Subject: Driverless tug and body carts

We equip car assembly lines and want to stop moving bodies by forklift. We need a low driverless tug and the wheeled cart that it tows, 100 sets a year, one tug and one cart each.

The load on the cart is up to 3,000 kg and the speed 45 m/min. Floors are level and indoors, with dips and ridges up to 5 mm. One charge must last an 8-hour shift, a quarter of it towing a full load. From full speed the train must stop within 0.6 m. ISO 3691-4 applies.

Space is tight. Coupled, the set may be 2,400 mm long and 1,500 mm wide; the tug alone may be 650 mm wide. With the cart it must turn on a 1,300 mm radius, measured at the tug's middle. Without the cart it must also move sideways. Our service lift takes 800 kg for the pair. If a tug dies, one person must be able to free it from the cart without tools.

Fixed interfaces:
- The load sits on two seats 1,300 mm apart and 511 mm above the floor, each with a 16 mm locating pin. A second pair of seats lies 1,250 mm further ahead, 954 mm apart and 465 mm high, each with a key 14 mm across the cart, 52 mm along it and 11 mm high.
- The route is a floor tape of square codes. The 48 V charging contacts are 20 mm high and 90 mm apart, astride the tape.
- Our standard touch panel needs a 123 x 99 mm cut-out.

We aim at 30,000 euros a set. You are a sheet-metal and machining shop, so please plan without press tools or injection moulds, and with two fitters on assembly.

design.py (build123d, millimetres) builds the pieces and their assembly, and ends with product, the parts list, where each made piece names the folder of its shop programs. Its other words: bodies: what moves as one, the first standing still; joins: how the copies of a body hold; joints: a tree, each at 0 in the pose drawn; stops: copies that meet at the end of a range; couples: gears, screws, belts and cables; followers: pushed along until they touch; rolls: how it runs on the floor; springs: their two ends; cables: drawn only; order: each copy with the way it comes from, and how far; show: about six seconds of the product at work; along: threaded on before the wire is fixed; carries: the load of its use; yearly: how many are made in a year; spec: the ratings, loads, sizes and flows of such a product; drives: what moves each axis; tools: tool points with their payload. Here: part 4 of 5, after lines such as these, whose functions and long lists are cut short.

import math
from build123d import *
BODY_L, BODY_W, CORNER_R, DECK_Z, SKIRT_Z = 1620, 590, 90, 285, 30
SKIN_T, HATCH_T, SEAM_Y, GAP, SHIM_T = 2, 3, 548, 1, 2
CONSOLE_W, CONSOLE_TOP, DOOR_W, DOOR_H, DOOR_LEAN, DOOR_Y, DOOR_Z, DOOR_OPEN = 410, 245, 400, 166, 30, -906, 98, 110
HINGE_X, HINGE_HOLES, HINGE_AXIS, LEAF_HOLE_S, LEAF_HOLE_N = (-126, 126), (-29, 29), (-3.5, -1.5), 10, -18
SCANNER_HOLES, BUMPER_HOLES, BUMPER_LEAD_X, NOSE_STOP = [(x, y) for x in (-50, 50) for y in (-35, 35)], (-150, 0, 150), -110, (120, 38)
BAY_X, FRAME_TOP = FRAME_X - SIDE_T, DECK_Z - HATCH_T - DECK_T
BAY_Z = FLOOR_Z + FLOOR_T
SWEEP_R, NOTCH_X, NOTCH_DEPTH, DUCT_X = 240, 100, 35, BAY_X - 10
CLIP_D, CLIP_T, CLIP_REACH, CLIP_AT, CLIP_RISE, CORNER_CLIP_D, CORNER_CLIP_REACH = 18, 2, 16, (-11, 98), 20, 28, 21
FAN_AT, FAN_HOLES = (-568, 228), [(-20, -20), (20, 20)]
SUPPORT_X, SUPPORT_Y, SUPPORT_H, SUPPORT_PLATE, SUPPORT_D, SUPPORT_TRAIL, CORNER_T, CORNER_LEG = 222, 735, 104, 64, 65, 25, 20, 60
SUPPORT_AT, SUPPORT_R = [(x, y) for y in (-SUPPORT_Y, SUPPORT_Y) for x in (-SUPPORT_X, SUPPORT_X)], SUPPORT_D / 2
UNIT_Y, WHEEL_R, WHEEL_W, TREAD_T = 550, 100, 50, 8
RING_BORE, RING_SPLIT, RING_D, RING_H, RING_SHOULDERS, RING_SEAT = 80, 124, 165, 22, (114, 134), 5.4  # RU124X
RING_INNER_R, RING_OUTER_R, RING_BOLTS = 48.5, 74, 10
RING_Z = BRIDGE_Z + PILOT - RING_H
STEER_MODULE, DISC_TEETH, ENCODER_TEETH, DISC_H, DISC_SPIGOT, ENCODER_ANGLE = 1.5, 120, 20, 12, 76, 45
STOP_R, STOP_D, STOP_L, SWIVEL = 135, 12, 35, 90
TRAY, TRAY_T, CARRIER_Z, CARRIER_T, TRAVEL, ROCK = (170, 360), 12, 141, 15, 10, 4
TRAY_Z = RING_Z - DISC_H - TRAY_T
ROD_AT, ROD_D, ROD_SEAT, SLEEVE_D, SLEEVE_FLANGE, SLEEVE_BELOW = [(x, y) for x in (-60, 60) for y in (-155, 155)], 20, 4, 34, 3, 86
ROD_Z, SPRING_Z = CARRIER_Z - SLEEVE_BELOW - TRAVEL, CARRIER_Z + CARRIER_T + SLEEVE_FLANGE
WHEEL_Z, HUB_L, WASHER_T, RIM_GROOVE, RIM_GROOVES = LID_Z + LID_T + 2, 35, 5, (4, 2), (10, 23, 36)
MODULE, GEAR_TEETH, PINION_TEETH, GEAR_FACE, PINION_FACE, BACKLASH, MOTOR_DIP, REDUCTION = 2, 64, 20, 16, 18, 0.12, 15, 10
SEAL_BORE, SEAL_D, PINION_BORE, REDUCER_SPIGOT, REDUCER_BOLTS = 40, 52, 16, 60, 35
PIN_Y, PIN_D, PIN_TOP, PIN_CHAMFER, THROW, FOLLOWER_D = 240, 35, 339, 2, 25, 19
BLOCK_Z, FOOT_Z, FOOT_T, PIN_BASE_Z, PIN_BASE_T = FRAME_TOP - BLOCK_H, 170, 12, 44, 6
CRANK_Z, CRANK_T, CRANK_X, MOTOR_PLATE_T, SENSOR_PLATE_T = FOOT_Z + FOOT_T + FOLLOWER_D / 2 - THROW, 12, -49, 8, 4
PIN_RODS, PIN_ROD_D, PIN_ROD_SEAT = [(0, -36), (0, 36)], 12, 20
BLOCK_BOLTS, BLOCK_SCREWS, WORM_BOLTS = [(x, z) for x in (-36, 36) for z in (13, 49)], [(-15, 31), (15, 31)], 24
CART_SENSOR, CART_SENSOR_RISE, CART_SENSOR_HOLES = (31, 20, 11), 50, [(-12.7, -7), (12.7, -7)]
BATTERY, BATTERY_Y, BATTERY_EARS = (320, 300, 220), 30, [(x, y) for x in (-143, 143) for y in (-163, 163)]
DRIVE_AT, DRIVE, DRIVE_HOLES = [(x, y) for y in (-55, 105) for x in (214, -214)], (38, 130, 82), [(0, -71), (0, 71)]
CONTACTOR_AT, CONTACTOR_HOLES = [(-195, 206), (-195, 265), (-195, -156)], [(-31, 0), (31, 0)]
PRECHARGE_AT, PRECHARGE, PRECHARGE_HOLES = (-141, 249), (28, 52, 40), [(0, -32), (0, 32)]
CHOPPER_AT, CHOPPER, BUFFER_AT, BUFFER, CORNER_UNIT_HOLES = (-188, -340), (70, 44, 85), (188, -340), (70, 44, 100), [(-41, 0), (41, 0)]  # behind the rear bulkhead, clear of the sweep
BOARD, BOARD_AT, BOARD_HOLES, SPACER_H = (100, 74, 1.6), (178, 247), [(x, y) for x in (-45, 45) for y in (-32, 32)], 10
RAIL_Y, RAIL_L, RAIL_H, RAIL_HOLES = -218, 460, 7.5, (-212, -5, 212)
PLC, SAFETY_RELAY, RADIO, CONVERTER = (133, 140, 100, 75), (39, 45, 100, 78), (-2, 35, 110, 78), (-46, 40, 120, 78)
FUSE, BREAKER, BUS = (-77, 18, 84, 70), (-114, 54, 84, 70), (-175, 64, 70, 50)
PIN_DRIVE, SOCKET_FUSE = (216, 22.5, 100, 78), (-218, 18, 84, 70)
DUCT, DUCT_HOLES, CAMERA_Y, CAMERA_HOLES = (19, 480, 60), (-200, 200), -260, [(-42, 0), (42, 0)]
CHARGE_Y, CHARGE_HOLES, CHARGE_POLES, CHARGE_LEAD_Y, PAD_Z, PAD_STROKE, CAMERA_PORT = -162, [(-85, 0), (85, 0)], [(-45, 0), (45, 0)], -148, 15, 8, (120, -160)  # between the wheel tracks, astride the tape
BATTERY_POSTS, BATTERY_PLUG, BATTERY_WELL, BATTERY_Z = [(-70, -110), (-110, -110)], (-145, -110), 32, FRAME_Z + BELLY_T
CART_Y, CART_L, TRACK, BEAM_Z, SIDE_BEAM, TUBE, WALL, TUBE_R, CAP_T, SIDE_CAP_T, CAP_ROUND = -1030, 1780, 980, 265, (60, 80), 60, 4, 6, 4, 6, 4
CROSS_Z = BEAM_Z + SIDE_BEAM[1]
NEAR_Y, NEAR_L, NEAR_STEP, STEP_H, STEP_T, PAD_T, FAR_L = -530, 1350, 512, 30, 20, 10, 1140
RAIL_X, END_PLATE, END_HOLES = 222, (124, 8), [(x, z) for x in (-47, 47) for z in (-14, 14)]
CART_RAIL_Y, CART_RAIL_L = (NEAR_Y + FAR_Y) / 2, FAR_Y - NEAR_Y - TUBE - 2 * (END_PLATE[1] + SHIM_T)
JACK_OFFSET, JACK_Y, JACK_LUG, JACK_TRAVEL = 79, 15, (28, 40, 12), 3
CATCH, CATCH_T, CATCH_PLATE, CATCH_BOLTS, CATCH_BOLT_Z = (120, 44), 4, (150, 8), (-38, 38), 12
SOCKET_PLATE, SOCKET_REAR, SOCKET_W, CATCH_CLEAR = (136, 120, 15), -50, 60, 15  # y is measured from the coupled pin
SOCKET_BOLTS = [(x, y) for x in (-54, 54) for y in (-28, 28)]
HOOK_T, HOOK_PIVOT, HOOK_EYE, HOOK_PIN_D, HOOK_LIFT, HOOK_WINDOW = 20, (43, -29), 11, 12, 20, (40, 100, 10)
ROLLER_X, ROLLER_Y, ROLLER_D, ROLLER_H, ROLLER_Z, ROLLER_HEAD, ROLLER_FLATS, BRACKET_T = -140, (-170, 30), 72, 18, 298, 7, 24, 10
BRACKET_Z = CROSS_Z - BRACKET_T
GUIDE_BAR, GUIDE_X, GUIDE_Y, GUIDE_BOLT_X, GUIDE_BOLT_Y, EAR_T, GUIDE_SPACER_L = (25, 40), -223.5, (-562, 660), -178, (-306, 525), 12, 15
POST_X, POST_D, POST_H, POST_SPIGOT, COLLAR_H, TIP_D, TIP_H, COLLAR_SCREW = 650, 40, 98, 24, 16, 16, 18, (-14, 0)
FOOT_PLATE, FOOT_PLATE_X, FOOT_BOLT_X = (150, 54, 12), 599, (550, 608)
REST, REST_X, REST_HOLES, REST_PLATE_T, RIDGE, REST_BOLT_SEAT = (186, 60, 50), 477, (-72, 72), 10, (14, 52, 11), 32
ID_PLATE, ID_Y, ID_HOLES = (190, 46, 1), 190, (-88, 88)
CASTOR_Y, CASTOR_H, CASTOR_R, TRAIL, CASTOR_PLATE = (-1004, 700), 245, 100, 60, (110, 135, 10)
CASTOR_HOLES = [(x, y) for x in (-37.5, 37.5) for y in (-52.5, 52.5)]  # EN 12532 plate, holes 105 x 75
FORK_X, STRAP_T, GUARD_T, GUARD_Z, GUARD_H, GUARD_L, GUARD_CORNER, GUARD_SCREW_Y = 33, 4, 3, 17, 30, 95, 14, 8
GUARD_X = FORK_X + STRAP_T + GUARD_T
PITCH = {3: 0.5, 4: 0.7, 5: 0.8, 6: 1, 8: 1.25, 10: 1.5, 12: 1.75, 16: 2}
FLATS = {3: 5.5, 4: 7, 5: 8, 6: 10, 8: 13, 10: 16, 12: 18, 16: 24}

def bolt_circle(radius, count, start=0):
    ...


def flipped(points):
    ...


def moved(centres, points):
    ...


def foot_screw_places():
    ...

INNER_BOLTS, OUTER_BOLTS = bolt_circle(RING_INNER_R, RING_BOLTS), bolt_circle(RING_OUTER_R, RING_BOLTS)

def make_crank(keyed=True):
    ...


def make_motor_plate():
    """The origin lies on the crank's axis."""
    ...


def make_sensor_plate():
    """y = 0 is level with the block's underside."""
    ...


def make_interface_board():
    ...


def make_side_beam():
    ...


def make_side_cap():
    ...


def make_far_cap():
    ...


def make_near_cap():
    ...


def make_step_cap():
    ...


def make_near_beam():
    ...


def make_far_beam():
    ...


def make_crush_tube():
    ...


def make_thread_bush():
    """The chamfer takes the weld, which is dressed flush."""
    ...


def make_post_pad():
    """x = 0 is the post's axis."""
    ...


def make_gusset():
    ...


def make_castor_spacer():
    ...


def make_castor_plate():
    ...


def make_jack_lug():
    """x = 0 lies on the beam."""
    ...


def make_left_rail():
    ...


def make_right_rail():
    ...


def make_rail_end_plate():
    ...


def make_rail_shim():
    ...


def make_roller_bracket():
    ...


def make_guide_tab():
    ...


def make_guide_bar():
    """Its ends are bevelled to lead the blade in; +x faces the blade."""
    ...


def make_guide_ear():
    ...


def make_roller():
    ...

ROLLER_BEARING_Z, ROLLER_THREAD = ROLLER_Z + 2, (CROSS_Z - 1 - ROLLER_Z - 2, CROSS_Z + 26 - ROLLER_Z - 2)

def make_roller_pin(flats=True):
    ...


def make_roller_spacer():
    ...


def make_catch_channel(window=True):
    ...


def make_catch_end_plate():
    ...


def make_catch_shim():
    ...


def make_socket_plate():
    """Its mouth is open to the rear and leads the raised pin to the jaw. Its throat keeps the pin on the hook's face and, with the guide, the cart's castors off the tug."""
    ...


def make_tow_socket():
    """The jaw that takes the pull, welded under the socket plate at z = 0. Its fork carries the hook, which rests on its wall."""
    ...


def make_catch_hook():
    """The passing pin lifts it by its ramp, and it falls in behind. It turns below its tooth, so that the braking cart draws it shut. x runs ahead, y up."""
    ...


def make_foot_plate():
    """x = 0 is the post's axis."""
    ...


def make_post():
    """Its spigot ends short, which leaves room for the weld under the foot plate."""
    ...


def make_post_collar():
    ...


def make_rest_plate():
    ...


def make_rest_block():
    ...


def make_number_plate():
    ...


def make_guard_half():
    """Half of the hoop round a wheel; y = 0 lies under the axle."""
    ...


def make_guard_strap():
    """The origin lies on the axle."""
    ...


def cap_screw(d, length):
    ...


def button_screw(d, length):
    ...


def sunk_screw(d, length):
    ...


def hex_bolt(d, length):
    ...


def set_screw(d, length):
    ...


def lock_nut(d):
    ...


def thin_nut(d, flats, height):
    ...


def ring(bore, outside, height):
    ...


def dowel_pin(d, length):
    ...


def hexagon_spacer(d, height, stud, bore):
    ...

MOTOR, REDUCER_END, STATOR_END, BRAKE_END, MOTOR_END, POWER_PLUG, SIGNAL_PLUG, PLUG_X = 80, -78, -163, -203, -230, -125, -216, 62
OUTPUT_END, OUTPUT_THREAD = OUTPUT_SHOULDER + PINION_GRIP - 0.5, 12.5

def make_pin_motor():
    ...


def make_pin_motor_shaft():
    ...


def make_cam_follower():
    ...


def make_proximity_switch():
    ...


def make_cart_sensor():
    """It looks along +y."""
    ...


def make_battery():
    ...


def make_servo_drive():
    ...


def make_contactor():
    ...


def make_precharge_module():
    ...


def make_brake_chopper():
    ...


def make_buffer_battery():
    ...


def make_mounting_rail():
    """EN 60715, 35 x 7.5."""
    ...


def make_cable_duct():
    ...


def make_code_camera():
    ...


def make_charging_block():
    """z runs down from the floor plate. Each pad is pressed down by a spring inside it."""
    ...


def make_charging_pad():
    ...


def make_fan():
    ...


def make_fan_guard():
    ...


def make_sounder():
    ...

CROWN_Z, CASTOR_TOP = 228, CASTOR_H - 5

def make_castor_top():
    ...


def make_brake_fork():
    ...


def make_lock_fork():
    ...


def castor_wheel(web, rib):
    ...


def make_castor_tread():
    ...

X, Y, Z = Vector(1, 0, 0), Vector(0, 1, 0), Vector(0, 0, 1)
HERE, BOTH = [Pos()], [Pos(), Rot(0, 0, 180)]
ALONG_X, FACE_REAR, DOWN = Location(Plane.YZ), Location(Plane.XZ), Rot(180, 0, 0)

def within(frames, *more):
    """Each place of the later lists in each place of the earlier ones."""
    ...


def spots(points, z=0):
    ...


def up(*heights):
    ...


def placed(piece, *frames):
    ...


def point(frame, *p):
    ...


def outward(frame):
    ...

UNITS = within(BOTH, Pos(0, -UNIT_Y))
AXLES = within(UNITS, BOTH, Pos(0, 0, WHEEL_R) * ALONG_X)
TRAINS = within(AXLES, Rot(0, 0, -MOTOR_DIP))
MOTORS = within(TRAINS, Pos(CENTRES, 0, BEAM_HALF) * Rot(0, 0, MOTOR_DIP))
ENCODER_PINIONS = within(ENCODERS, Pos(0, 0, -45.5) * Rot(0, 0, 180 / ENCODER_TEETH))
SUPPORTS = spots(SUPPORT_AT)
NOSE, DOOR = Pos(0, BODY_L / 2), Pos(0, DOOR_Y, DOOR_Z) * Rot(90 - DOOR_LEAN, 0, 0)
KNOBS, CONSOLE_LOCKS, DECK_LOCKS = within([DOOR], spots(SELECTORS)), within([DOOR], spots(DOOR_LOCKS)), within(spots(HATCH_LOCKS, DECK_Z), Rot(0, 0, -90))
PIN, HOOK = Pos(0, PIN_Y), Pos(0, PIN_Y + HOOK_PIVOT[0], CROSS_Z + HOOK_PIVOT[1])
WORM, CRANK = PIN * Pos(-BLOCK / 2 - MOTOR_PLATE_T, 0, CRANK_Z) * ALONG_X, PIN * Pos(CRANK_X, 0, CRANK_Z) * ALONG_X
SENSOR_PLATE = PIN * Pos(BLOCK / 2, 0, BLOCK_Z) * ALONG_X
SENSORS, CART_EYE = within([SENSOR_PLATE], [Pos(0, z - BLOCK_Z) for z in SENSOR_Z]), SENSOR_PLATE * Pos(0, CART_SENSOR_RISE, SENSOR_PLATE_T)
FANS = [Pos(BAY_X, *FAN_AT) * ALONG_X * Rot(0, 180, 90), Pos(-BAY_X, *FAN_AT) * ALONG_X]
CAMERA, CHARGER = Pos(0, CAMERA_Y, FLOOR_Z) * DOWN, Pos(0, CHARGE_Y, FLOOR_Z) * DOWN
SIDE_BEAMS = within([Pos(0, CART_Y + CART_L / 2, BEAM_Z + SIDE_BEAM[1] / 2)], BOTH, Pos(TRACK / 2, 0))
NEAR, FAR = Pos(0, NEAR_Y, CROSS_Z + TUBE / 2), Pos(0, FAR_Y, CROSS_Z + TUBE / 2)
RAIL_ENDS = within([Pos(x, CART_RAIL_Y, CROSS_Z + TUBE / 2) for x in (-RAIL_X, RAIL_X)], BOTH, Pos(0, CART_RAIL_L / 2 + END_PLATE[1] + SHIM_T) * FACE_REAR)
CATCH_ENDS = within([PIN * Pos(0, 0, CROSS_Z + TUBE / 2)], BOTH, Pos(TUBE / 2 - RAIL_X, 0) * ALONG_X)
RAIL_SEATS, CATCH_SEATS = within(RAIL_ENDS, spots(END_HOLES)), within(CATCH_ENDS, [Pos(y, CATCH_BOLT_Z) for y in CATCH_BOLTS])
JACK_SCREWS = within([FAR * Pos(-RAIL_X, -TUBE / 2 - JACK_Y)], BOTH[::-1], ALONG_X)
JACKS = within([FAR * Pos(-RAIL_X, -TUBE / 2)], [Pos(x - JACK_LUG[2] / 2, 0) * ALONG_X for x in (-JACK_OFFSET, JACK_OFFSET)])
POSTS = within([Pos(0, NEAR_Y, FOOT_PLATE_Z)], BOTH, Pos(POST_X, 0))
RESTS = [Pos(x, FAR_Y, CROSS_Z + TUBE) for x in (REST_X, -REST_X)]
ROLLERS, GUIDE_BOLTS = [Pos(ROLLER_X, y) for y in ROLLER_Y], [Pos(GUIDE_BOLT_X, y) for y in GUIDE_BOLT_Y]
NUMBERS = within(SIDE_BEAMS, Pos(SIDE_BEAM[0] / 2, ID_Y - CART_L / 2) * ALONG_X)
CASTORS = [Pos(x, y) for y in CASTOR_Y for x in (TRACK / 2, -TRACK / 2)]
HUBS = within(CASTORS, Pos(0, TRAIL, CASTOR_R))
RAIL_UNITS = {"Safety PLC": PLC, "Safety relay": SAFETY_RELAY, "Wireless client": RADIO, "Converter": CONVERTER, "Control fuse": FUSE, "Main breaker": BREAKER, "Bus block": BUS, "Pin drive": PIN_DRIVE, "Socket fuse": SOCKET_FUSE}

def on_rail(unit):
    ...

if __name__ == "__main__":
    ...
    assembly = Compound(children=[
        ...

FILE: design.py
        WORM * make_motor_plate(),  # Motor plate-1
        *placed(cap_screw(6, 20), WORM, spots(moved([(0, BLOCK_Z - CRANK_Z)], BLOCK_SCREWS)), DOWN),  # Motor plate screw
        WORM * make_pin_motor(),  # Pin motor-1
        WORM * make_pin_motor_shaft(),  # Pin motor shaft-1
        *placed(sunk_screw(5, 16), WORM, spots(bolt_circle(WORM_BOLTS, 3, 90), MOTOR_PLATE_T)),  # Pin motor screw
        CRANK * make_crank(),  # Crank-1
        CRANK * Pos(0, -16.5, CRANK_T / 2) * FACE_REAR * set_screw(5, 10),  # Crank set screw-1
        CRANK * Pos(0, THROW, CRANK_T) * make_cam_follower(),  # Cam follower-1
        SENSOR_PLATE * make_sensor_plate(),  # Sensor plate-1
        *placed(cap_screw(6, 16), SENSOR_PLATE, spots(BLOCK_SCREWS, SENSOR_PLATE_T)),  # Sensor plate screw
        *placed(make_proximity_switch(), SENSORS, up(-4)),  # Proximity switch
        *placed(thin_nut(12, FLATS[12], 6), SENSORS, up(SENSOR_PLATE_T)),  # Sensor nut
        CART_EYE * make_cart_sensor(),  # Cart sensor-1
        *placed(cap_screw(3, 14), CART_EYE, spots(CART_SENSOR_HOLES, CART_SENSOR[2])),  # Cart sensor screw

        Pos(0, BATTERY_Y, BATTERY_Z) * make_battery(),  # Battery-1
        *placed(cap_screw(8, 16), Pos(0, BATTERY_Y), spots(BATTERY_EARS, BAY_Z + 4)),  # Battery screw
        *placed(make_servo_drive(), spots(DRIVE_AT, BAY_Z)),  # Servo drive
        *placed(make_contactor(), spots(CONTACTOR_AT, BAY_Z)),  # Contactor
        Pos(*PRECHARGE_AT, BAY_Z) * make_precharge_module(),  # Precharge module-1
        Pos(*CHOPPER_AT, BAY_Z) * make_brake_chopper(),  # Brake chopper-1
        Pos(*BUFFER_AT, BAY_Z) * make_buffer_battery(),  # Buffer battery-1
        Pos(0, RAIL_Y, BAY_Z) * make_mounting_rail(),  # Mounting rail-1
        *placed(make_cable_duct(), BOTH, Pos(DUCT_X, 0, BAY_Z)),  # Cable duct
        *placed(button_screw(4, 10), spots(foot_screw_places(), BAY_Z + 3) + [Pos(x, RAIL_Y, BAY_Z + 1) for x in RAIL_HOLES] + within(BOTH, [Pos(DUCT_X, y, BAY_Z + 2) for y in DUCT_HOLES])),  # Bay screw
        on_rail(PLC),  # Safety PLC-1
        on_rail(SAFETY_RELAY),  # Safety relay-1
        on_rail(RADIO),  # Wireless client-1
        on_rail(CONVERTER),  # Converter-1
        on_rail(FUSE),  # Control fuse-1
        on_rail(BREAKER),  # Main breaker-1
        on_rail(BUS),  # Bus block-1
        on_rail(PIN_DRIVE),  # Pin drive-1
        on_rail(SOCKET_FUSE),  # Socket fuse-1
        *placed(hexagon_spacer(3, SPACER_H, 6, 7), Pos(*BOARD_AT), spots(BOARD_HOLES, BAY_Z)),  # Board spacer
        Pos(*BOARD_AT, BAY_Z + SPACER_H) * make_interface_board(),  # Interface board-1
        *placed(cap_screw(3, 6), Pos(*BOARD_AT), spots(BOARD_HOLES, BAY_Z + SPACER_H + BOARD[2])),  # Board screw
        CAMERA * make_code_camera(),  # Code camera-1
        *placed(button_screw(4, 10), CAMERA, spots(CAMERA_HOLES, 3)),  # Camera screw
        CHARGER * make_charging_block(),  # Charging block-1
        *placed(make_charging_pad(), CHARGER, spots(CHARGE_POLES)),  # Charging pad
        *placed(cap_screw(6, 16), CHARGER, spots(CHARGE_HOLES, 6)),  # Charging screw
        FANS[0] * make_fan(),  # Fan-1
        FANS[1] * make_sounder(),  # Sounder-1
        FANS[0] * Pos(0, 0, 15) * make_fan_guard(),  # Fan guard-1
        *placed(cap_screw(4, 25), [FANS[0] * Pos(0, 0, 1.5), FANS[1]], spots(FAN_HOLES, 15)),  # Fan screw

        *placed(make_side_beam(), SIDE_BEAMS),  # Side beam
        *placed(make_side_cap(), SIDE_BEAMS, BOTH, Pos(0, CART_L / 2 - SIDE_CAP_T) * Rot(-90, 0, 0)),  # Side cap
        NEAR * make_near_beam(),  # Near beam-1
        *placed(make_near_cap(), NEAR, BOTH, Pos(NEAR_L / 2 - CAP_T, 0, -TUBE / 2) * ALONG_X),  # Near cap
        *placed(make_step_cap(), NEAR, BOTH, Pos(NEAR_STEP - STEP_T, 0, TUBE / 2) * ALONG_X),  # Step cap
        *placed(make_post_pad(), POSTS, up(-PAD_T)),  # Post pad
        FAR * make_far_beam(),  # Far beam-1
        *placed(make_far_cap(), FAR, BOTH, Pos(FAR_L / 2 - CAP_T, 0) * ALONG_X),  # Far cap
        *placed(make_crush_tube(), RESTS, [Pos(x, 0, -TUBE) for x in REST_HOLES]),  # Crush tube
        *placed(make_gusset(), Pos(0, NEAR_Y, CROSS_Z - PAD_T), BOTH, Pos((TRACK - SIDE_BEAM[0]) / 2, 0)),  # Gusset
        *placed(make_castor_spacer(), CASTORS, Pos(0, 8, CASTOR_H + CASTOR_PLATE[2])),  # Castor spacer
        *placed(make_castor_plate(), CASTORS, up(CASTOR_H)),  # Castor plate
        *placed(make_jack_lug(), JACKS),  # Jack lug
        *placed(hex_bolt(8, 60), JACK_SCREWS, up(TUBE / 2 + 60)),  # Jack screw
        *placed(thin_nut(8, FLATS[8], 4), JACK_SCREWS, up(JACK_OFFSET - JACK_LUG[2] / 2), DOWN),  # Jack nut
        Pos(-RAIL_X, CART_RAIL_Y, CROSS_Z + TUBE / 2) * make_left_rail(),  # Left rail-1
        Pos(RAIL_X, CART_RAIL_Y, CROSS_Z + TUBE / 2) * make_right_rail(),  # Right rail-1
        *placed(make_rail_shim(), RAIL_ENDS),  # Rail shim
        *placed(make_rail_end_plate(), RAIL_ENDS, up(SHIM_T)),  # Rail end plate
        *placed(make_thread_bush(), RAIL_SEATS + CATCH_SEATS),  # Thread bush
        *placed(ring(8.4, 16, 1.6), RAIL_SEATS, up(SHIM_T + END_PLATE[1])),  # Rail washer
        *placed(hex_bolt(8, 25), RAIL_SEATS, up(SHIM_T + END_PLATE[1] + 1.6)),  # Rail bolt
        *placed(make_roller_bracket(), ROLLERS, up(BRACKET_Z)),  # Roller bracket
        *placed(make_roller_pin(), ROLLERS, up(ROLLER_BEARING_Z)),  # Roller pin
        *placed(ring(20, 28.6, 14), ROLLERS, up(ROLLER_BEARING_Z)),  # Roller bearing inner
        *placed(ring(29.2, 47, 14), ROLLERS, up(ROLLER_BEARING_Z)),  # Roller bearing outer
        *placed(make_roller(), ROLLERS, up(ROLLER_Z)),  # Roller
        *placed(make_roller_spacer(), ROLLERS, up(ROLLER_BEARING_Z + 14)),  # Roller spacer
        *placed(ring(17, 30, 3), ROLLERS, up(CROSS_Z)),  # Roller washer
        *placed(lock_nut(16), ROLLERS, up(CROSS_Z + 3)),  # Roller nut
        *placed(make_guide_tab(), GUIDE_BOLTS, up(BRACKET_Z)),  # Guide tab
        Pos(GUIDE_X, sum(GUIDE_Y) / 2, BRACKET_Z - GUIDE_BAR[1] / 2) * make_guide_bar(),  # Guide bar-1
        *placed(make_guide_ear(), GUIDE_BOLTS, up(BRACKET_Z - EAR_T)),  # Guide ear
        *placed(ring(10.5, 20, GUIDE_SPACER_L), GUIDE_BOLTS, up(CROSS_Z)),  # Guide spacer
        *placed(hex_bolt(10, 40), GUIDE_BOLTS, up(CROSS_Z + GUIDE_SPACER_L + 2)),  # Guide bolt
        PIN * Pos(0, 0, CROSS_Z) * make_catch_channel(),  # Catch channel-1
        *placed(make_catch_shim(), CATCH_ENDS),  # Catch shim
        *placed(make_catch_end_plate(), CATCH_ENDS, up(SHIM_T)),  # Catch end plate
        *placed(ring(8.4, 16, 1.6), CATCH_SEATS, up(SHIM_T + CATCH_PLATE[1])),  # Catch washer
        *placed(hex_bolt(8, 25), CATCH_SEATS, up(SHIM_T + CATCH_PLATE[1] + 1.6)),  # Catch bolt
        PIN * Pos(0, 0, CROSS_Z - SOCKET_PLATE[2]) * make_socket_plate(),  # Socket plate-1
        PIN * Pos(0, 0, CROSS_Z - SOCKET_PLATE[2]) * make_tow_socket(),  # Tow socket-1
        PIN * Pos(-HOOK_T / 2, 0, CROSS_Z) * ALONG_X * make_catch_hook(),  # Catch hook-1
        HOOK * Pos(-SOCKET_W / 2, 0) * ALONG_X * dowel_pin(HOOK_PIN_D, SOCKET_W),  # Hook dowel-1
        *placed(hex_bolt(8, 16), PIN, spots(SOCKET_BOLTS, CROSS_Z + CATCH_T)),  # Socket bolt
        *placed(make_foot_plate(), POSTS),  # Foot plate
        *placed(ring(10.5, 20, 2), within(POSTS, [Pos(x - POST_X, 0, FOOT_PLATE[2]) for x in FOOT_BOLT_X]) + within(GUIDE_BOLTS, up(CROSS_Z + GUIDE_SPACER_L))),  # Washer
        *placed(hex_bolt(10, 25), POSTS, [Pos(x - POST_X, 0, FOOT_PLATE[2] + 2) for x in FOOT_BOLT_X]),  # Foot bolt
        *placed(make_post(), POSTS, up(FOOT_PLATE[2])),  # Post
        *placed(make_post_collar(), POSTS, up(FOOT_PLATE[2] + POST_H)),  # Post collar
        *placed(sunk_screw(4, 25), POSTS, Pos(*COLLAR_SCREW, FOOT_PLATE[2] + POST_H + COLLAR_H)),  # Collar screw
        *placed(make_rest_plate(), RESTS),  # Rest plate
        *placed(make_rest_block(), RESTS, up(REST_PLATE_T)),  # Rest block
        *placed(ring(8.4, 16, 1.6), RESTS, [Pos(x, 0, REST_PLATE_T + REST_BOLT_SEAT) for x in REST_HOLES]),  # Rest washer
        *placed(cap_screw(8, 120), RESTS, [Pos(x, 0, REST_PLATE_T + REST_BOLT_SEAT + 1.6) for x in REST_HOLES]),  # Rest bolt
        *placed(lock_nut(8), RESTS, [Pos(x, 0, -TUBE) for x in REST_HOLES], DOWN),  # Rest nut
        *placed(make_number_plate(), NUMBERS),  # Number plate
        *placed(button_screw(4, 6), NUMBERS, [Pos(x, 0, ID_PLATE[2]) for x in ID_HOLES]),  # Number screw
        *placed(make_castor_top(), CASTORS[:2]),  # Castor top
        *placed(make_castor_top(), CASTORS[2:]),  # Heavy castor top
        *placed(ring(8.4, 16, 1.6), CASTORS, spots(CASTOR_HOLES, CASTOR_H + CASTOR_PLATE[2])),  # Castor washer
        *placed(lock_nut(8), CASTORS, spots(CASTOR_HOLES, CASTOR_H + CASTOR_PLATE[2] + 1.6), Rot(0, 0, 30)),  # Castor nut
        *placed(make_brake_fork(), CASTORS[:2]),  # Brake fork
        *placed(make_lock_fork(), CASTORS[2:]),  # Lock fork
        *placed(castor_wheel(8, 4), HUBS[:2], ALONG_X),  # Castor wheel
        *placed(castor_wheel(10, 6), HUBS[2:], ALONG_X),  # Heavy castor wheel
        *placed(make_castor_tread(), HUBS[:2], ALONG_X),  # Castor tread
        *placed(make_castor_tread(), HUBS[2:], ALONG_X),  # Heavy castor tread
        *placed(make_guard_strap(), HUBS, BOTH, Pos(FORK_X, 0) * ALONG_X),  # Guard strap
        *placed(hex_bolt(12, 90), HUBS, Rot(0, 0, 180) * Pos(FORK_X + STRAP_T, 0) * ALONG_X),  # Axle bolt
        *placed(lock_nut(12), HUBS, Pos(FORK_X + STRAP_T, 0) * ALONG_X),  # Axle nut
        *placed(make_guard_half(), HUBS, BOTH, up(GUARD_Z - CASTOR_R)),  # Guard half
        *placed(button_screw(4, 8), HUBS, BOTH, [Pos(GUARD_X, y, GUARD_Z + GUARD_H / 2 - CASTOR_R) * ALONG_X for y in (-GUARD_SCREW_Y, GUARD_SCREW_Y)]),  # Guard screw
    ])


# ======== Product
GREY, DARK, YELLOW, FRAME_PAINT, ZINC, BLACK = "#c3c6ca paint", "#3d3f42 paint", "#f0b912 paint", "#55595e paint", "zinc steel", "blackened steel"
S235, S355, DC01, C45 = "mild steel S235", "structural steel S355", "steel DC01", "steel C45"
MADE = [
    (S235, FRAME_PAINT, "Floor plate, Right side plate, Left side plate, Belly plate, Sill bar, Corner bracket, Bulkhead, Bridge seat, Deck frame"),
    (S235, GREY, "Waist rib, Mount tab"),
    (DC01, GREY, "Skirt band, Waist band, Rear top band, Front top band, Deck rim, Right side panel, Left side panel, Console cheek, Console top, Console bottom, Nose cheek, Nose tray, Nose hood"),
    (DC01, DARK, "Rear hatch, Main hatch, Middle hatch, Front hatch, Door"),
    (S355, BLACK, "Guide blade, Bridge, Tray, Carrier, Rocker lug, Axle beam, Gear plate, Gear case, Gear lid, Pin block"),
    (S235, ZINC, "Hold-down plate, End washer, Pinion washer, Pin foot, Spring bar, Motor plate, Crank, Sensor plate, Rest plate, Guard half, Guard strap"),
    (DC01, ZINC, "Cable guard, Shell shim, Rail shim, Catch shim"),
    (S355, ZINC, "Guide bar, Guide ear, Socket plate, Tow socket, Catch hook, Foot plate, Post"),
    (C45, "steel", "Guide rod, Rocker pin, Wheel shaft, Spring rod, Inner spacer, Outer spacer, Gear spacer"),
    (C45, BLACK, "Steering disc, Wheel hub, Guide sleeve"),
    (C45, ZINC, "Roller, Roller pin, Roller spacer"),
    ("case-hardening steel 16MnCr5", "steel", "Wheel gear, Pinion"),
    ("hardened shaft steel", "steel", "Tow pin"),
    ("phosphor bronze", "bronze", "Rocker bush, Pin bush"),
    ("spring steel", BLACK, "Suspension spring, Pin spring"),
    ("brass C360", "brass", "Encoder pinion"),
    ("TPU", "#b5622d plastic", "Tread"),
    ("PA6", "#43a072 plastic", "Post collar, Rest block"),
    ("PA6", "white plastic", "Cable liner"),
    ("PA12", "black plastic", "Cable guide, Cable saddle"),
    ("aluminium 5052-H32", "#34388c paint", "Number plate"),
    ("FR4", "green", "Interface board"),
    (S355, YELLOW, "Side beam, Near beam, Far beam, Left rail, Right rail, Step cap, Post pad, Castor spacer, Castor plate"),
    (S235, YELLOW, "Side cap, Near cap, Far cap, Crush tube, Thread bush, Gusset, Jack lug, Rail end plate, Roller bracket, Guide tab, Catch channel, Catch end plate"),
]
# Screws are 8.8 or better; all that have no lock nut go in with medium threadlocker
STANDARD = {
    "ISO10642 M4x8": "Hold-down screw", "ISO10642 M4x10": "Hatch screw", "ISO10642 M4x20": "Saddle screw", "ISO10642 M4x25": "Collar screw", "ISO10642 M5x16": "Pin motor screw, Pinion screw", "ISO10642 M5x35": "Lid screw", "ISO10642 M6x16": "Bar screw",
    "ISO10642 M6x25": "Reducer screw", "ISO10642 M8x25": "Deck screw", "ISO10642 M8x30": "Plate screw", "ISO10642 M10x30": "Foot screw", "ISO10642 M10x35": "Bridge screw",
    "ISO4762 M3x6": "Board screw", "ISO4762 M3x10": "Encoder screw", "ISO4762 M3x12": "Socket screw", "ISO4762 M3x14": "Cart sensor screw", "ISO4762 M4x25": "Fan screw", "ISO4762 M5x16": "Bumper screw", "ISO4762 M5x25": "Race screw", "ISO4762 M5x35": "Tray screw",
    "ISO4762 M6x16": "Sensor plate screw, Support screw, Charging screw", "ISO4762 M6x20": "Motor plate screw", "ISO4762 M6x55": "Spring rod screw", "ISO4762 M8x16": "Battery screw", "ISO4762 M8x25": "Blade screw", "ISO4762 M8x30": "Lug screw",
    "ISO4762 M8x120": "Rest bolt", "ISO4762 M10x35": "Block bolt",
    "ISO7380 M4x6": "Number screw", "ISO7380 M4x8": "Guard screw", "ISO7380 M4x10": "Door screw, Hinge screw, Bay screw, Camera screw, Cable guard screw", "ISO7380 M4x14": "Antenna screw", "ISO7380 M4x16": "Isolator screw", "ISO7380 M5x8": "Cam screw", "ISO7380 M5x10": "Clip screw",
    "ISO7380 M5x12": "Scanner screw", "ISO7380 M6x8": "Mount screw", "ISO7380 M6x12": "Panel screw", "ISO7380 M6x16": "Shell screw",
    "ISO4017 M8x16": "Socket bolt", "ISO4017 M8x25": "Rail bolt, Catch bolt", "ISO4017 M8x60": "Jack screw", "ISO4017 M10x25": "End bolt, Foot bolt", "ISO4017 M10x40": "Guide bolt", "ISO4017 M12x30": "Rod bolt",
    "ISO4026 M3x6": "Encoder set screw", "ISO4026 M5x10": "Crank set screw", "ISO4026 M6x20": "Lug set screw", "ISO2338 12x35": "Bridge dowel, Tray dowel", "ISO2338 12x60": "Hook dowel",
    "ISO10511 M3": "Socket nut", "ISO10511 M4": "Door nut, Hinge nut, Antenna nut, Isolator nut", "ISO7040 M5": "Bumper nut", "ISO7040 M8": "Rest nut, Castor nut", "ISO7040 M12": "Axle nut", "ISO7040 M16": "Roller nut",
    "ISO4035 M8": "Jack nut", "ISO4035 M12x1": "Sensor nut", "ISO7089 M8": "Rest washer, Rail washer, Catch washer, Castor washer", "ISO7089 M10": "Washer", "ISO7089 M16": "Roller washer",
    "BEARING 6205": "Wheel bearing inner, Wheel bearing outer", "BEARING 6204": "Roller bearing inner, Roller bearing outer",
}


def threads(d, points, z0, z1, male=False, pitch=None):
    return [{"male": male, "d": d, "pitch": pitch or PITCH[d], "from": [x, y, z0], "to": [x, y, z1]} for x, y in points]


AXIS = [(0, 0)]
PANEL_THREAD, CASTOR_BOLTS = threads(22, AXIS, 0, -14, True, 1.5), threads(8, CASTOR_HOLES, CASTOR_H, CASTOR_H + 24, True)
# Name as sold: {piece: (material, finish, grams, threads)}
UNITS_BOUGHT = {
    "servo gearmotor 48 V 750 W 2.39 N m 3000 rpm, with 24 V brake, encoder and planetary reducer 10:1": {
        "Reducer": ("steel", "aluminium", 1500, threads(6, bolt_circle(REDUCER_BOLTS, 4, 45), 0, -16)), "Reducer output": ("steel", "steel", 600, threads(5, AXIS, OUTPUT_END, OUTPUT_END - OUTPUT_THREAD)),
        "Motor stator": ("steel", "black paint", 1900), "Motor rotor": ("steel", "steel", 750), "Motor brake": ("steel", "black paint", 750), "Motor encoder": ("aluminium", "black plastic", 200)},
    "crossed roller slewing ring RU124X, 80x165x22, sealed": {"Outer race": ("steel", "steel", 1500), "Inner race": ("steel", "steel", 1100, threads(5, INNER_BOLTS, 0, RING_H))},
    "multi-turn absolute encoder 36 mm, 24 V, CANopen": {"Steering encoder": ("aluminium", "aluminium", 110), "Encoder shaft": ("steel", "steel", 10)},
    "parallel key DIN 6885 A 8x7x63": {"Wheel key": ("steel", "steel", 26)},
    "lip seal 40x52x5 NBR": {"Lip seal": ("rubber NBR", "black rubber", 9)},
    "wrapped plain bush 20x23x25, bronze lined with PTFE": {"Guide bush": ("phosphor bronze", "bronze", 20)},
    "hexagon bolt ISO 4014 M12x90, 8.8, plain shank": {"Axle bolt": ("steel", ZINC, 94, threads(12, AXIS, -60, -90, True))},
    "heavy swivel castor 65 mm, 200 kg": {"Support plate": ("steel", ZINC, 280), "Support fork": ("steel", ZINC, 210), "Support wheel": ("steel", "#b5622d plastic", 360)},
    "DC motor 48 V 90 W with self-locking worm gearbox, 20 N m at 20 rpm": {"Pin motor": ("aluminium", "black paint", 1900, threads(5, bolt_circle(WORM_BOLTS, 3, 90), 0, -11)), "Pin motor shaft": ("steel", "steel", 190)},
    "cam follower 19x11 with short M8 stud": {"Cam follower": ("steel", "steel", 28, threads(8, AXIS, 0, -11, True))},
    "rod wiper 35x45x5/10 polyurethane": {"Pin wiper": ("TPU", "#7a2424 plastic", 6)},
    "inductive proximity switch M12, 4 mm range, 24 V PNP": {"Proximity switch": ("brass", "chrome", 25, threads(12, AXIS, 0, 40, True, 1))},
    "photoelectric switch with background suppression, 80 mm, 24 V PNP": {"Cart sensor": ("PBT-GF30", "black plastic", 20)},
    "LiFePO4 battery 48 V 100 Ah with management system on CAN, protection, fuse and thermistors": {"Battery": ("steel", "#2b4f8a paint", 44000)},
    "battery isolator 48 V 300 A, lockable": {"Isolator": ("PBT-GF30 V0", "black plastic", 160), "Isolator knob": ("PA6", "#d8343a plastic", 20)},
    "terminal cover for the isolator, IP 2X, with partition and two cable entries": {"Isolator cover": ("PC V0", "black plastic", 30)},
    "precharge controller 48 V, 10 ohm 50 W, 24 V enable, with a coil output that closes under 2 V across the contactor": {"Precharge module": ("aluminium", "aluminium", 130)},
    "brake chopper 48 V, 56 V threshold, with 1.2 ohm resistor for 2.6 kW over 1 s, 50 W lasting": {"Brake chopper": ("aluminium", "aluminium", 450)},
    "LiFePO4 buffer battery 24 V 1.5 Ah with charger, protection, 4 A fuse and thermistor": {"Buffer battery": ("ABS V0", "#2b4f8a plastic", 480)},
    "DC motor controller 48 V 5 A, with current limit, ramps, braking and stop input, rail clip": {"Pin drive": ("PC-ABS V0", "grey plastic", 150)},
    "DC fuse 32 A in a holder, rail clip": {"Socket fuse": ("PA6 V0", "white plastic", 70)},
    "servo drive 48 V 25 A, 70 A peak, with separate 24 V input, quick stop, safe torque off, and a brake output with a forced-release input": {"Servo drive": ("aluminium", "black paint", 600)},
    "DC contactor 48 V 150 A, 24 V coil, mirror contact": {"Contactor": ("PBT-GF30 V0", "black plastic", 350)},
    "mounting rail EN 60715 35x7.5": {"Mounting rail": ("steel", ZINC, 150)},
    "slotted cable duct 19x60": {"Cable duct": ("PVC", "grey plastic", 110)},
    "safety PLC 24 V 12 W with Ethernet, CAN, standard and fail-safe I/O, rail clip": {"Safety PLC": ("PC-ABS V0", "#4b5560 plastic", 620)},
    "two-channel safety relay 24 V with monitored manual reset, three instant contacts and four that open 1.2 s later, 8 A, rail clip": {"Safety relay": ("PC-ABS V0", "yellow plastic", 320)},
    "wireless LAN client 24 V 6 W, rail clip": {"Wireless client": ("PC-ABS V0", "#4b5560 plastic", 250)},
    "DC/DC converter 48 V to 24 V 240 W, fused, rail clip": {"Converter": ("aluminium", "aluminium", 700)},
    "DC fuse 10 A in a holder, rail clip": {"Control fuse": ("PA6 V0", "white plastic", 70)},
    "DC circuit breaker 125 A, rail clip": {"Main breaker": ("PBT-GF30 V0", "white plastic", 400)},
    "two-pole fused distribution block 160 A, rail clip": {"Bus block": ("PA6 V0", "grey plastic", 250)},
    "plain spacer 10.5x20x15": {"Guide spacer": ("steel", ZINC, 27)},
    "hexagon spacer M3x10, male and female": {"Board spacer": ("brass", "brass", 2, threads(3, AXIS, 0, -6, True) + threads(3, AXIS, SPACER_H, SPACER_H - 7))},

    "hexagon spacer M5x20, male and female": {"Clip spacer": ("steel", ZINC, 8, threads(5, AXIS, 0, -8, True) + threads(5, AXIS, CLIP_RISE, CLIP_RISE - 10))},
    "cable clamp DIN 3016, 18x12, with a slit rubber insert for a 9 and a 6 mm cable": {"Cable clip": ("steel", ZINC, 9)},
    "cable clamp DIN 3016, 28x12, rubber-lined": {"Corner clip": ("steel", ZINC, 10)},
    "code tape camera with ring light, 24 V 6 W": {"Code camera": ("PC-ABS", "#2f8f4e plastic", 200)},
    "floor charging collector, two sprung poles, 8 mm stroke, 100 A": {"Charging block": ("PA6-GF30 V0", "black plastic", 520), "Charging pad": ("copper", "copper", 230)},
    "fan 50x50x15, 24 V 2 W": {"Fan": ("PBT-GF30", "black plastic", 30)},
    "warning sounder 24 V 3 W": {"Sounder": ("ABS", "black plastic", 50)},
    "safety laser scanner 24 V 5 W, 3 m field, switched field sets": {"Scanner": ("aluminium", "yellow paint", 950, threads(5, flipped(SCANNER_HOLES), 0, 12)), "Scanner head": ("PC", "black plastic", 350)},
    "safety bumper 400x50x45, two channels": {"Bumper": ("rubber EPDM", "black rubber", 600)},
    "touch panel KTP400, 24 V 3 W": {"Screen": ("PC-ABS", "#9a9da3 plastic", 330), "Screen glass": ("glass", "#2c3140 plastic", 30)},
    "touch panel mounting clip": {"Screen clip": ("PA6", "black plastic", 3)},
    "wireless LAN dome antenna": {"Antenna": ("ASA", "white plastic", 90)},
    "emergency stop button 22 mm, two NC contacts": {"Stop button": ("PA6", "black plastic", 45, PANEL_THREAD), "Stop cap": ("PA6", "#d8343a plastic", 15)},
    "emergency stop backing disc 75": {"Stop disc": ("PVC", "#ecd421 plastic", 5)},
    "selector switch 22 mm, 24 V 6 A, NO and NC contacts": {"Selector": ("PA6", "black plastic", 35, PANEL_THREAD)},
    "legend holder 22 mm with self-adhesive plate": {"Legend holder": ("PA6", "black plastic", 1), "Legend": ("ABS", "white plastic", 1)},
    "panel nut M22x1.5": {"Panel nut": ("zinc", ZINC, 7, threads(22, AXIS, 0, 4, pitch=1.5))},
    "quarter-turn lock 22 mm, square insert, with inner stops": {"Lock": ("zinc", "black paint", 30, PANEL_THREAD), "Lock spindle": ("zinc", "black paint", 16, threads(5, AXIS, -16.9, -7))},
    "lock cam, grip 4": {"Door cam": ("steel", ZINC, 16)},
    "lock cam, grip 11": {"Hatch cam": ("steel", ZINC, 13)},
    "cable grommet 40": {"Grommet": ("rubber EPDM", "black rubber", 7)},
    "wire finger guard for a 50 mm fan": {"Fan guard": ("steel", "chrome", 8)},
    "blanking plug 12": {"Blanking plug": ("PA6", "white plastic", 2)},
    "stainless stop hinge 120 mm, 110 degrees": {"Hinge leaf": ("stainless steel 304", "stainless steel", 50), "Door leaf": ("stainless steel 304", "stainless steel", 50)},
    "pendant socket, 10 poles, in a bulkhead housing": {"Pendant socket": ("aluminium", "#77797a paint", 90)},
    "charging socket 48 V 40 A, two touch-proof poles, keyed, in a bulkhead housing": {"Charging socket": ("aluminium", "#77797a paint", 100)},
    "protective cap with locking clip": {"Socket cap": ("aluminium", "#77797a paint", 40)},
    "swivel castor 200x50, 1000 kg, polyurethane on aluminium, ball bearings, with M8 fixing bolts": {
        "Castor top": ("steel", ZINC, 1100, CASTOR_BOLTS), "Brake fork": ("steel", ZINC, 1500), "Castor wheel": ("aluminium", "#85868a paint", 950), "Castor tread": ("TPU", "#7d4634 plastic", 470)},
    "heavy swivel castor 200x50, 1400 kg, hardened races, 70 Shore D polyurethane on cast iron, ball bearings, direction lock, with M8 fixing bolts": {
        "Heavy castor top": ("steel", ZINC, 1100, CASTOR_BOLTS), "Lock fork": ("steel", ZINC, 1450), "Heavy castor wheel": ("cast iron", "#6c6d70 paint", 3500), "Heavy castor tread": ("TPU", "#6a4238 plastic", 470)},
}
PIECES = {name: {"folder": name.lower().replace(" ", "_").replace("-", "_"), "material": material, "finish": finish} for material, finish, names in MADE for name in names.split(", ")}
PIECES |= {name: {"bought": size, "finish": "steel" if size.startswith(("BEARING", "ISO2338")) else ZINC} for size, names in STANDARD.items() for name in names.split(", ")}
PIECES |= {name: {"bought": sold, **dict(zip(("material", "finish", "grams", "threads"), facts))} for sold, parts in UNITS_BOUGHT.items() for name, facts in parts.items()}


def of(names, k=0, count=1):
    """The k-th set of count copies of each piece named."""
    return [f"{name}-{k * count + i + 1}" for name in names.split(", ") for i in range(count)]


def every(names, count):
    return of(names, 0, count)


def one(name, k=0):
    return f"{name}-{k + 1}"


ENDS, WHEELS = ("rear", "front"), ("rear right", "rear left", "front left", "front right")
CORNERS, HANDS = ("near right", "near left", "far right", "far left"), ("left", "right")
GEARMOTOR = "Reducer, Reducer output, Motor stator, Motor rotor, Motor brake, Motor encoder"
CASTOR_PARTS = [of(names, k) for names in ("Castor top, Brake fork, Castor wheel, Castor tread", "Heavy castor top, Lock fork, Heavy castor wheel, Heavy castor tread") for k in range(2)]
bodies, joints, joins, couples, stops, springs, drives = {"frame": ["Floor plate-1"]}, [], [], [], [], [], []


def joint(name, on_body, copies, at, axis, kind="hinge", **more):
    bodies[name] = copies
    joints.append({"name": name, "type": kind, "on": on_body, "moves": name, "at": at, "axis": axis, **more})


def join(how, first, *others):
    joins.extend([first, other, how] for other in others)


def end_stop(name, at, *between):
    stops.append({"joint": name, "at": at, "between": list(between)})


for u, (end, unit) in enumerate(zip(ENDS, UNITS)):
    swivel, carrier, axle = f"{end} swivel", f"{end} suspension", f"{end} rocker"
    joint(swivel, "frame", of("Inner race, Steering disc, Cable liner, Tray, Tray dowel", u) + of("Tray screw", u, RING_BOLTS) + of("Guide rod, Rod bolt, End washer, End bolt", u, 4), point(unit, 0, 0, RING_Z), Z, range=[-SWIVEL, SWIVEL])
    joint(f"{end} encoder", "frame", of("Encoder shaft, Encoder pinion, Encoder set screw", u), ENCODER_PINIONS[u].position, Z)
    # Suspension and rocker keep both wheels on the floor over dips and ridges
    joint(carrier, swivel, of("Carrier, Rocker pin", u) + of("Rocker lug, Lug set screw, Clip spacer, Cable clip, Clip screw", u, 2) + of("Guide sleeve, Lug screw, Suspension spring", u, 4) + of("Guide bush", u, 8), point(unit, 0, 0, CARRIER_Z), Z, "slide", range=[-TRAVEL, TRAVEL])
    joint(axle, carrier, of("Axle beam, Rocker bush", u) + of("Outer spacer, Gear plate, Reducer, Motor stator, Motor brake, Motor encoder, Gear case, Gear lid, Lip seal", u, 2)
          + of("Wheel bearing outer", u, 4) + of("Plate screw, Reducer screw", u, 8) + of("Lid screw", u, 12), point(unit, 0, 0, WHEEL_R), Y, range=[-ROCK, ROCK])
    couples.append({"follows": f"{end} encoder", "drive": swivel, "ratio": -DISC_TEETH / ENCODER_TEETH, "between": of("Encoder pinion, Steering disc", u)})
    for way, dowel in zip((-1, 1), of("Bridge dowel", u, 2)):
        end_stop(swivel, way * SWIVEL, one("Tray dowel", u), dowel)
        end_stop(axle, way * ROCK, *of("Axle beam, Carrier", u))
    end_stop(carrier, TRAVEL, one("Guide sleeve", 4 * u), one("Tray", u))
    end_stop(carrier, -TRAVEL, one("Guide sleeve", 4 * u), one("End washer", 4 * u))
    springs += [{"copy": copy, "from": [carrier, point(unit, *at, SPRING_Z)], "to": [swivel, point(unit, *at, TRAY_Z)]} for copy, at in zip(of("Suspension spring", u, 4), ROD_AT)]
    join("press", one("Carrier", u), *of("Guide sleeve", u, 4))
    for k in range(4):
        join("press", one("Guide sleeve", 4 * u + k), one("Guide bush", 8 * u + k), one("Guide bush", 8 * u + 4 + k))
    join("press", one("Bridge", u), *of("Bridge dowel", u, 2))
    join("press", *of("Tray, Tray dowel", u))
    join("press", *of("Steering disc, Cable liner", u))
    join("press", *of("Axle beam, Rocker bush", u))

for k, wheel in enumerate(WHEELS):
    axle = f"{ENDS[k // 2]} rocker"
    joint(f"{wheel} wheel", axle, of("Wheel shaft, Inner spacer, Gear spacer, Wheel key, Wheel gear, Wheel hub, Tread", k) + of("Wheel bearing inner", k, 2) + of("End washer, End bolt", 8 + k), point(AXLES[k], 0, 0, WHEEL_Z), X)
    joint(f"{wheel} pinion", axle, of("Reducer output, Pinion, Pinion washer, Pinion screw", k), MOTORS[k].position, X)
    joint(f"{wheel} rotor", axle, of("Motor rotor", k), point(MOTORS[k], 0, 0, POWER_PLUG), X)
    couples += [{"follows": f"{wheel} pinion", "drive": f"{wheel} wheel", "ratio": -GEAR_TEETH / PINION_TEETH, "between": of("Pinion, Wheel gear", k)},
                {"follows": f"{wheel} rotor", "drive": f"{wheel} pinion", "ratio": REDUCTION, "between": of("Motor rotor, Reducer output", k), "unit": True}]
    # 2.39 N m x 32 x 0.92 = 70 N m; the drive limits the peak; 430 degrees a second are 45 m/min
    drives.append({"joint": f"{wheel} wheel", "by": of("Motor stator, Motor rotor", k), "rated": 70, "peak": 150, "speed": 430, "brake": True})
    join("press", one("Wheel shaft", k), *of("Wheel bearing inner", k, 2))
    join("press", *of("Gear lid, Lip seal", k))  # the case's two flat joints get liquid gasket, which isn't drawn
    join("overmould", *of("Tread, Wheel hub", k))

for k, support in enumerate(SUPPORTS):
    joint(f"support {k + 1} swivel", "frame", of("Support fork", k), point(support, 0, 0, SUPPORT_H - 18), Z)
    joint(f"support {k + 1} wheel", f"support {k + 1} swivel", of("Support wheel", k), point(support, 0, SUPPORT_TRAIL, SUPPORT_R), X)

for k, (hand, at) in enumerate(zip(HANDS, CHARGE_POLES)):  # floor contacts 20 high press the pads in by 5; the collector's own springs return them
    joint(f"{hand} pad", "frame", of("Charging pad", k), point(CHARGER, *at, 70), Z, "slide", range=[0, PAD_STROKE], holds_by="load")
    for end in (0, PAD_STROKE):
        end_stop(f"{hand} pad", end, one("Charging pad", k), "Charging block-1")

joint("crank", "frame", of("Pin motor shaft, Crank, Crank set screw, Cam follower"), CRANK.position, X)
joint("pin", "frame", of("Tow pin, Pin foot, Foot screw"), point(PIN, 0, 0, FRAME_TOP), Z, "slide", range=[-2 * THROW, 0])
# 20 N m take 2.5 A, and the controller's 5 A limit gives the 40 N m. Springs and a stopped cart resist with 600 N, 15 N m; under the full pull the pin asks 25 N m
drives.append({"joint": "crank", "by": of("Pin motor, Pin motor shaft"), "rated": 20, "peak": 40, "speed": 120, "brake": True})
springs += [{"copy": copy, "from": ["frame", point(PIN, *at, PIN_BASE_Z + PIN_BASE_T)], "to": ["pin", point(PIN, *at, FOOT_Z)]} for copy, at in zip(every("Pin spring", 2), PIN_RODS)]
join("press", "Pin block-1", "Pin bush-1")
join("press", "Pin bush-1", "Pin wiper-1")

joint("door", "frame", of("Door, Screen, Screen glass, Stop disc, Stop button, Stop cap") + every("Door leaf, Screen clip, Antenna, Legend holder, Legend, Selector, Lock", 2) + every("Door screw, Door nut, Antenna screw, Antenna nut", 4) + every("Panel nut", 5),
      point(DOOR, 0, *HINGE_AXIS), X, range=[0, DOOR_OPEN], holds_by="hand", after={"left lock": -90, "right lock": 90})
end_stop("door", 0, "Door-1", "Console top-1")
end_stop("door", DOOR_OPEN, "Door-1", "Hinge leaf-1")
for k, (hand, turn) in enumerate(zip(HANDS, ([-90, 0], [0, 90]))):
    joint(f"{hand} lock", "door", of("Lock spindle, Door cam, Cam screw", k), CONSOLE_LOCKS[k].position, outward(DOOR), range=turn, holds_by=of("Lock spindle, Lock", k))
    joint(f"{ENDS[k]} hatch lock", "frame", of("Lock spindle, Cam screw", 2 + k) + of("Hatch cam", k), DECK_LOCKS[k].position, Z, range=[0, 90], holds_by=of("Lock spindle, Lock", 2 + k))
    join("glue", *of("Legend holder, Legend", k))
join("clamp", "Pendant socket-1", "Socket cap-1")
join("clamp", "Charging socket-1", "Socket cap-2")
join("clamp", "Screen-1", *every("Screen clip", 2))
join("glue", "Screen-1", "Screen glass-1")
join("rests", "Main hatch-1", "Deck frame-1")  # it lies in its recess, and the two locks hold it down
join("snap", "Rear hatch-1", "Blanking plug-1")
join("snap", "Mounting rail-1", *of(", ".join(RAIL_UNITS)))

# The cart is a vehicle of its own, on its own castors, and only pin and blade lead it. With the pin down, the tug drives out from under it.
joint("hitch", "frame", of("Near beam, Far beam, Left rail, Right rail, Guide bar, Catch channel, Socket plate, Tow socket, Hook dowel")
      + every("Side beam, Near cap, Step cap, Post pad, Far cap, Gusset, Jack lug, Jack screw, Jack nut, Roller bracket, Roller pin, Roller bearing inner, Roller spacer, Roller washer, Roller nut, Guide tab, Guide ear, Guide spacer, Guide bolt, "
              "Catch end plate, Catch shim, Foot plate, Post, Post collar, Collar screw, Rest plate, Rest block, Number plate, Castor top, Heavy castor top", 2)
      + every("Side cap, Crush tube, Castor spacer, Castor plate, Rail end plate, Rail shim, Catch washer, Catch bolt, Socket bolt, Foot bolt, Rest washer, Rest bolt, Rest nut, Number screw", 4)
      + every("Washer", 6) + every("Rail washer, Rail bolt, Castor washer, Castor nut", 16) + every("Thread bush", 20),
      point(PIN, 0, 0, DECK_Z + CATCH_CLEAR), Y, "slide", range=[-1700, 2100], after={"crank": 180}, comes_out=True, lifts_off=True)
# To couple, the tug stops 90 +-10 short of the catch, raises the pin in the open and creeps ahead. The hook asks 3 N along the floor, and the empty cart rolls at 25 N.
# The pin then has 5.5 of play between jaw and hook. Lifted by hand, the hook frees a dead tug
joint("hook", "hitch", of("Catch hook"), HOOK.position, -X, range=[0, HOOK_LIFT])
end_stop("hook", 0, *of("Catch hook, Tow socket"))
end_stop("hook", HOOK_LIFT, *of("Catch hook, Catch channel"))
join("press", *of("Tow socket, Hook dowel"))
for k, (corner, (_, fork, *wheel)) in enumerate(zip(CORNERS, CASTOR_PARTS)):
    joint(f"{corner} fork", "hitch", [fork] + of("Axle bolt, Axle nut", k) + of("Guard strap, Guard half", k, 2) + of("Guard screw", k, 4), point(CASTORS[k], 0, 0, CROWN_Z), Z)
    joint(f"{corner} castor", f"{corner} fork", wheel, HUBS[k].position, X)
    join("weld", one("Castor spacer", k), one("Castor plate", k), one("Side beam", k % 2))
for k, roller in enumerate(ROLLERS):
    joint(f"roller {k + 1}", "hitch", of("Roller, Roller bearing outer", k), point(roller, 0, 0, ROLLER_BEARING_Z), Z)
    join("press", *of("Roller, Roller bearing outer", k))

# MAG fillet welds; the seams of the skin are ground flush before painting
for plate, sill, seats, corners in (("Right side plate-1", "Sill bar-1", (2, 3, 4, 5), (0, 3)), ("Left side plate-1", "Sill bar-2", (0, 1, 6, 7), (1, 2))):
    join("weld", plate, "Floor plate-1", "Belly plate-1", sill, *every("Bulkhead", 2), *[one("Bridge seat", k) for k in seats], *[one("Corner bracket", k) for k in corners])
join("weld", "Floor plate-1", *every("Bulkhead, Sill bar", 2))
join("weld", "Console cheek-1", "Console top-1", "Console bottom-1", "Mount tab-1")
join("weld", "Console cheek-2", "Console top-1", "Console bottom-1", "Mount tab-2")
FAR_BUSHES, NEAR_BUSHES = (of("Thread bush", k, 4) + of("Thread bush", k + 2, 4) for k in range(2))
join("weld", "Left rail-1", *every("Rail end plate, Roller bracket, Guide tab", 2), *of("Thread bush", 8, 2))
join("weld", "Right rail-1", *of("Rail end plate", 1, 2), *of("Thread bush", 9, 2))
join("weld", "Guide bar-1", *every("Guide ear", 2))
join("weld", "Catch channel-1", *every("Catch end plate", 2))
join("weld", "Socket plate-1", "Tow socket-1")
join("weld", "Near beam-1", *every("Near cap, Step cap, Post pad, Gusset", 2), *NEAR_BUSHES)
join("weld", "Far beam-1", *every("Far cap, Jack lug", 2), *every("Crush tube", 4), *FAR_BUSHES)
TOP_BANDS = of("Rear top band, Front top band")
for k in range(2):
    join("weld", one("Waist rib", 2 * k), *of("Skirt band, Waist band", k))
    join("weld", one("Waist rib", 2 * k + 1), one("Waist band", k), TOP_BANDS[k])
    join("weld", one("Deck rim", k), TOP_BANDS[k])
    join("weld", one("Nose cheek", k), "Nose tray-1", "Nose hood-1", one("Mount tab", 3 - k))
    join("weld", one("Side beam", k), "Near beam-1", "Far beam-1", one("Gusset", k), *of("Side cap", k, 2))
    join("weld", *of("Foot plate, Post", k))
    join("weld", *of("Step cap, Post pad", k))  # this seam carries the pad's tension into the tube's top wall


# ======== Order of assembly
def put(copies, way=None, travel=50):
    return [{"put": copies, **({"from": way, "travel": travel} if way is not None else {})}]


def in_turn(copies, way, travel=50):
    return [step for copy in copies for step in put([copy], way, travel)]


def both_sides(copies, way, travel=50):
    """The first half of the copies comes from way, the second from opposite."""
    half = len(copies) // 2
    return put(copies[:half], way, travel) + put(copies[half:], -way, travel)


def group(name, steps, way=None, travel=50):
    return [{"group": name, "steps": steps}] + put([f"@{name}"], way, travel)


def train_steps(k):
    out, name = outward(AXLES[k]), WHEELS[k]
    shaft = put(of("Wheel shaft", k)) + put(of("Wheel bearing inner, Wheel bearing outer", 2 * k), out, 140) + in_turn(of("Inner spacer, Outer spacer", k), out, 130) \
        + put(of("Wheel bearing inner, Wheel bearing outer", 2 * k + 1), out, 100) + put(of("Gear spacer", k), out, 90) + put(of("Wheel key", k), point(TRAINS[k], 1, 0, 0) - TRAINS[k].position, 30)
    plate = put(of(GEARMOTOR, k)) + in_turn(of("Pinion, Pinion washer, Pinion screw", k), out, 30) + put(of("Gear plate", k), out) + put(of("Reducer screw", k, 4), out)
    return group(f"{name} shaft", shaft, out, 100) + group(f"{name} gear plate", plate, out, 320) + put(of("Plate screw", k, 4), out, 100) + in_turn(of("Wheel gear, Gear case", k), out, 80) \
        + group(f"{name} lid", put(of("Gear lid", k)) + put(of("Lip seal", k), out, 20), out, 60) + put(of("Lid screw", k, 6), out, 80) \
        + group(f"{name} wheel", put(of("Wheel hub", k)) + [{"put": of("Tread", k), "in_place": "poured"}], out, 60) + in_turn(of("End washer, End bolt", 8 + k), out)


def unit_steps(u):
    """For service the tug is lifted and the four end bolts come out; carrier, motors and wheels then drop off the rods as one."""
    ahead, end, pinion = point(UNITS[u], 0, 1, 0) - UNITS[u].position, ENDS[u], ENCODER_PINIONS[u]
    encoder = put(of("Steering encoder, Encoder shaft", u)) + put(of("Encoder pinion", u), -Z, 30) + put(of("Encoder set screw", u), point(pinion, 1, 0, 0) - pinion.position, 30)
    tray = put(of("Tray", u)) + put(of("Tray dowel", u), Z) + put(of("Guide rod", u, 4), -Z) + put(of("Rod bolt", u, 4), Z)
    swivel = put(of("Bridge", u)) + put(of("Bridge dowel", u, 2), Z) + put(of("Outer race, Inner race", u), -Z) + put(of("Race screw", u, RING_BOLTS), -Z) + group(f"{end} disc", put(of("Steering disc", u)) + put(of("Cable liner", u), Z), -Z) \
        + group(f"{end} tray", tray, -Z) + put(of("Tray screw", u, RING_BOLTS), -Z) + group(f"{end} steering encoder", encoder, Z, 70) + put(of("Encoder screw", u, 2), Z) + put(of("Cable guide", u), Z)
    carrier = put(of("Carrier", u)) + put(of("Guide sleeve", u, 4) + of("Clip spacer", u, 2), Z, 110) + both_sides(of("Guide bush", u, 8), Z, 30) + put(of("Cable clip", u, 2), Z) + put(of("Clip screw", u, 2), Z)
    return put(of("Axle beam", u)) + in_turn(of("Rocker bush, Rocker pin", u), ahead, 100) + both_sides(of("Rocker lug", u, 2), ahead) + put(of("Lug set screw", u, 2), -Z) + train_steps(2 * u) + train_steps(2 * u + 1) \
        + group(f"{end} carrier", carrier, Z, 160) + put(of("Lug screw", u, 4), Z, 80) + put(of("Suspension spring", u, 4), Z, 80) \
        + group(f"{end} swivel head", swivel, Z, 180) + put(of("End washer", u, 4), -Z) + put(of("End bolt", u, 4), -Z)


def shell_steps(k, name, fitted):
    out = Y * (2 * k - 1)
    return put(of("Skirt band", k)) + in_turn([one("Waist rib", 2 * k), one("Waist band", k), one("Waist rib", 2 * k + 1), TOP_BANDS[k], one("Deck rim", k)], Z) + group(name, fitted, out) \
        + put(of("Mount screw", k, 4), -out, 280) + put(of("Grommet", k, 2), -out, 20)


def castor_steps(k):
    return put(CASTOR_PARTS[k]) + both_sides(of("Guard strap", k, 2), X) + put(of("Axle bolt", k), -X, 120) + put(of("Axle nut", k), X) \
        + both_sides(of("Guard half", k, 2), Y, 120) + both_sides(of("Guard screw", k, 4), X)


def roller_steps(k):
    return put(of("Roller", k)) + put(of("Roller bearing inner, Roller bearing outer", k), -Z) + put(of("Roller pin", k), -Z, 90) + put(of("Roller spacer", k), Z, 70)


def post_steps(k):
    return put(of("Foot plate", k)) + in_turn(of("Post, Post collar, Collar screw", k), Z, 60)
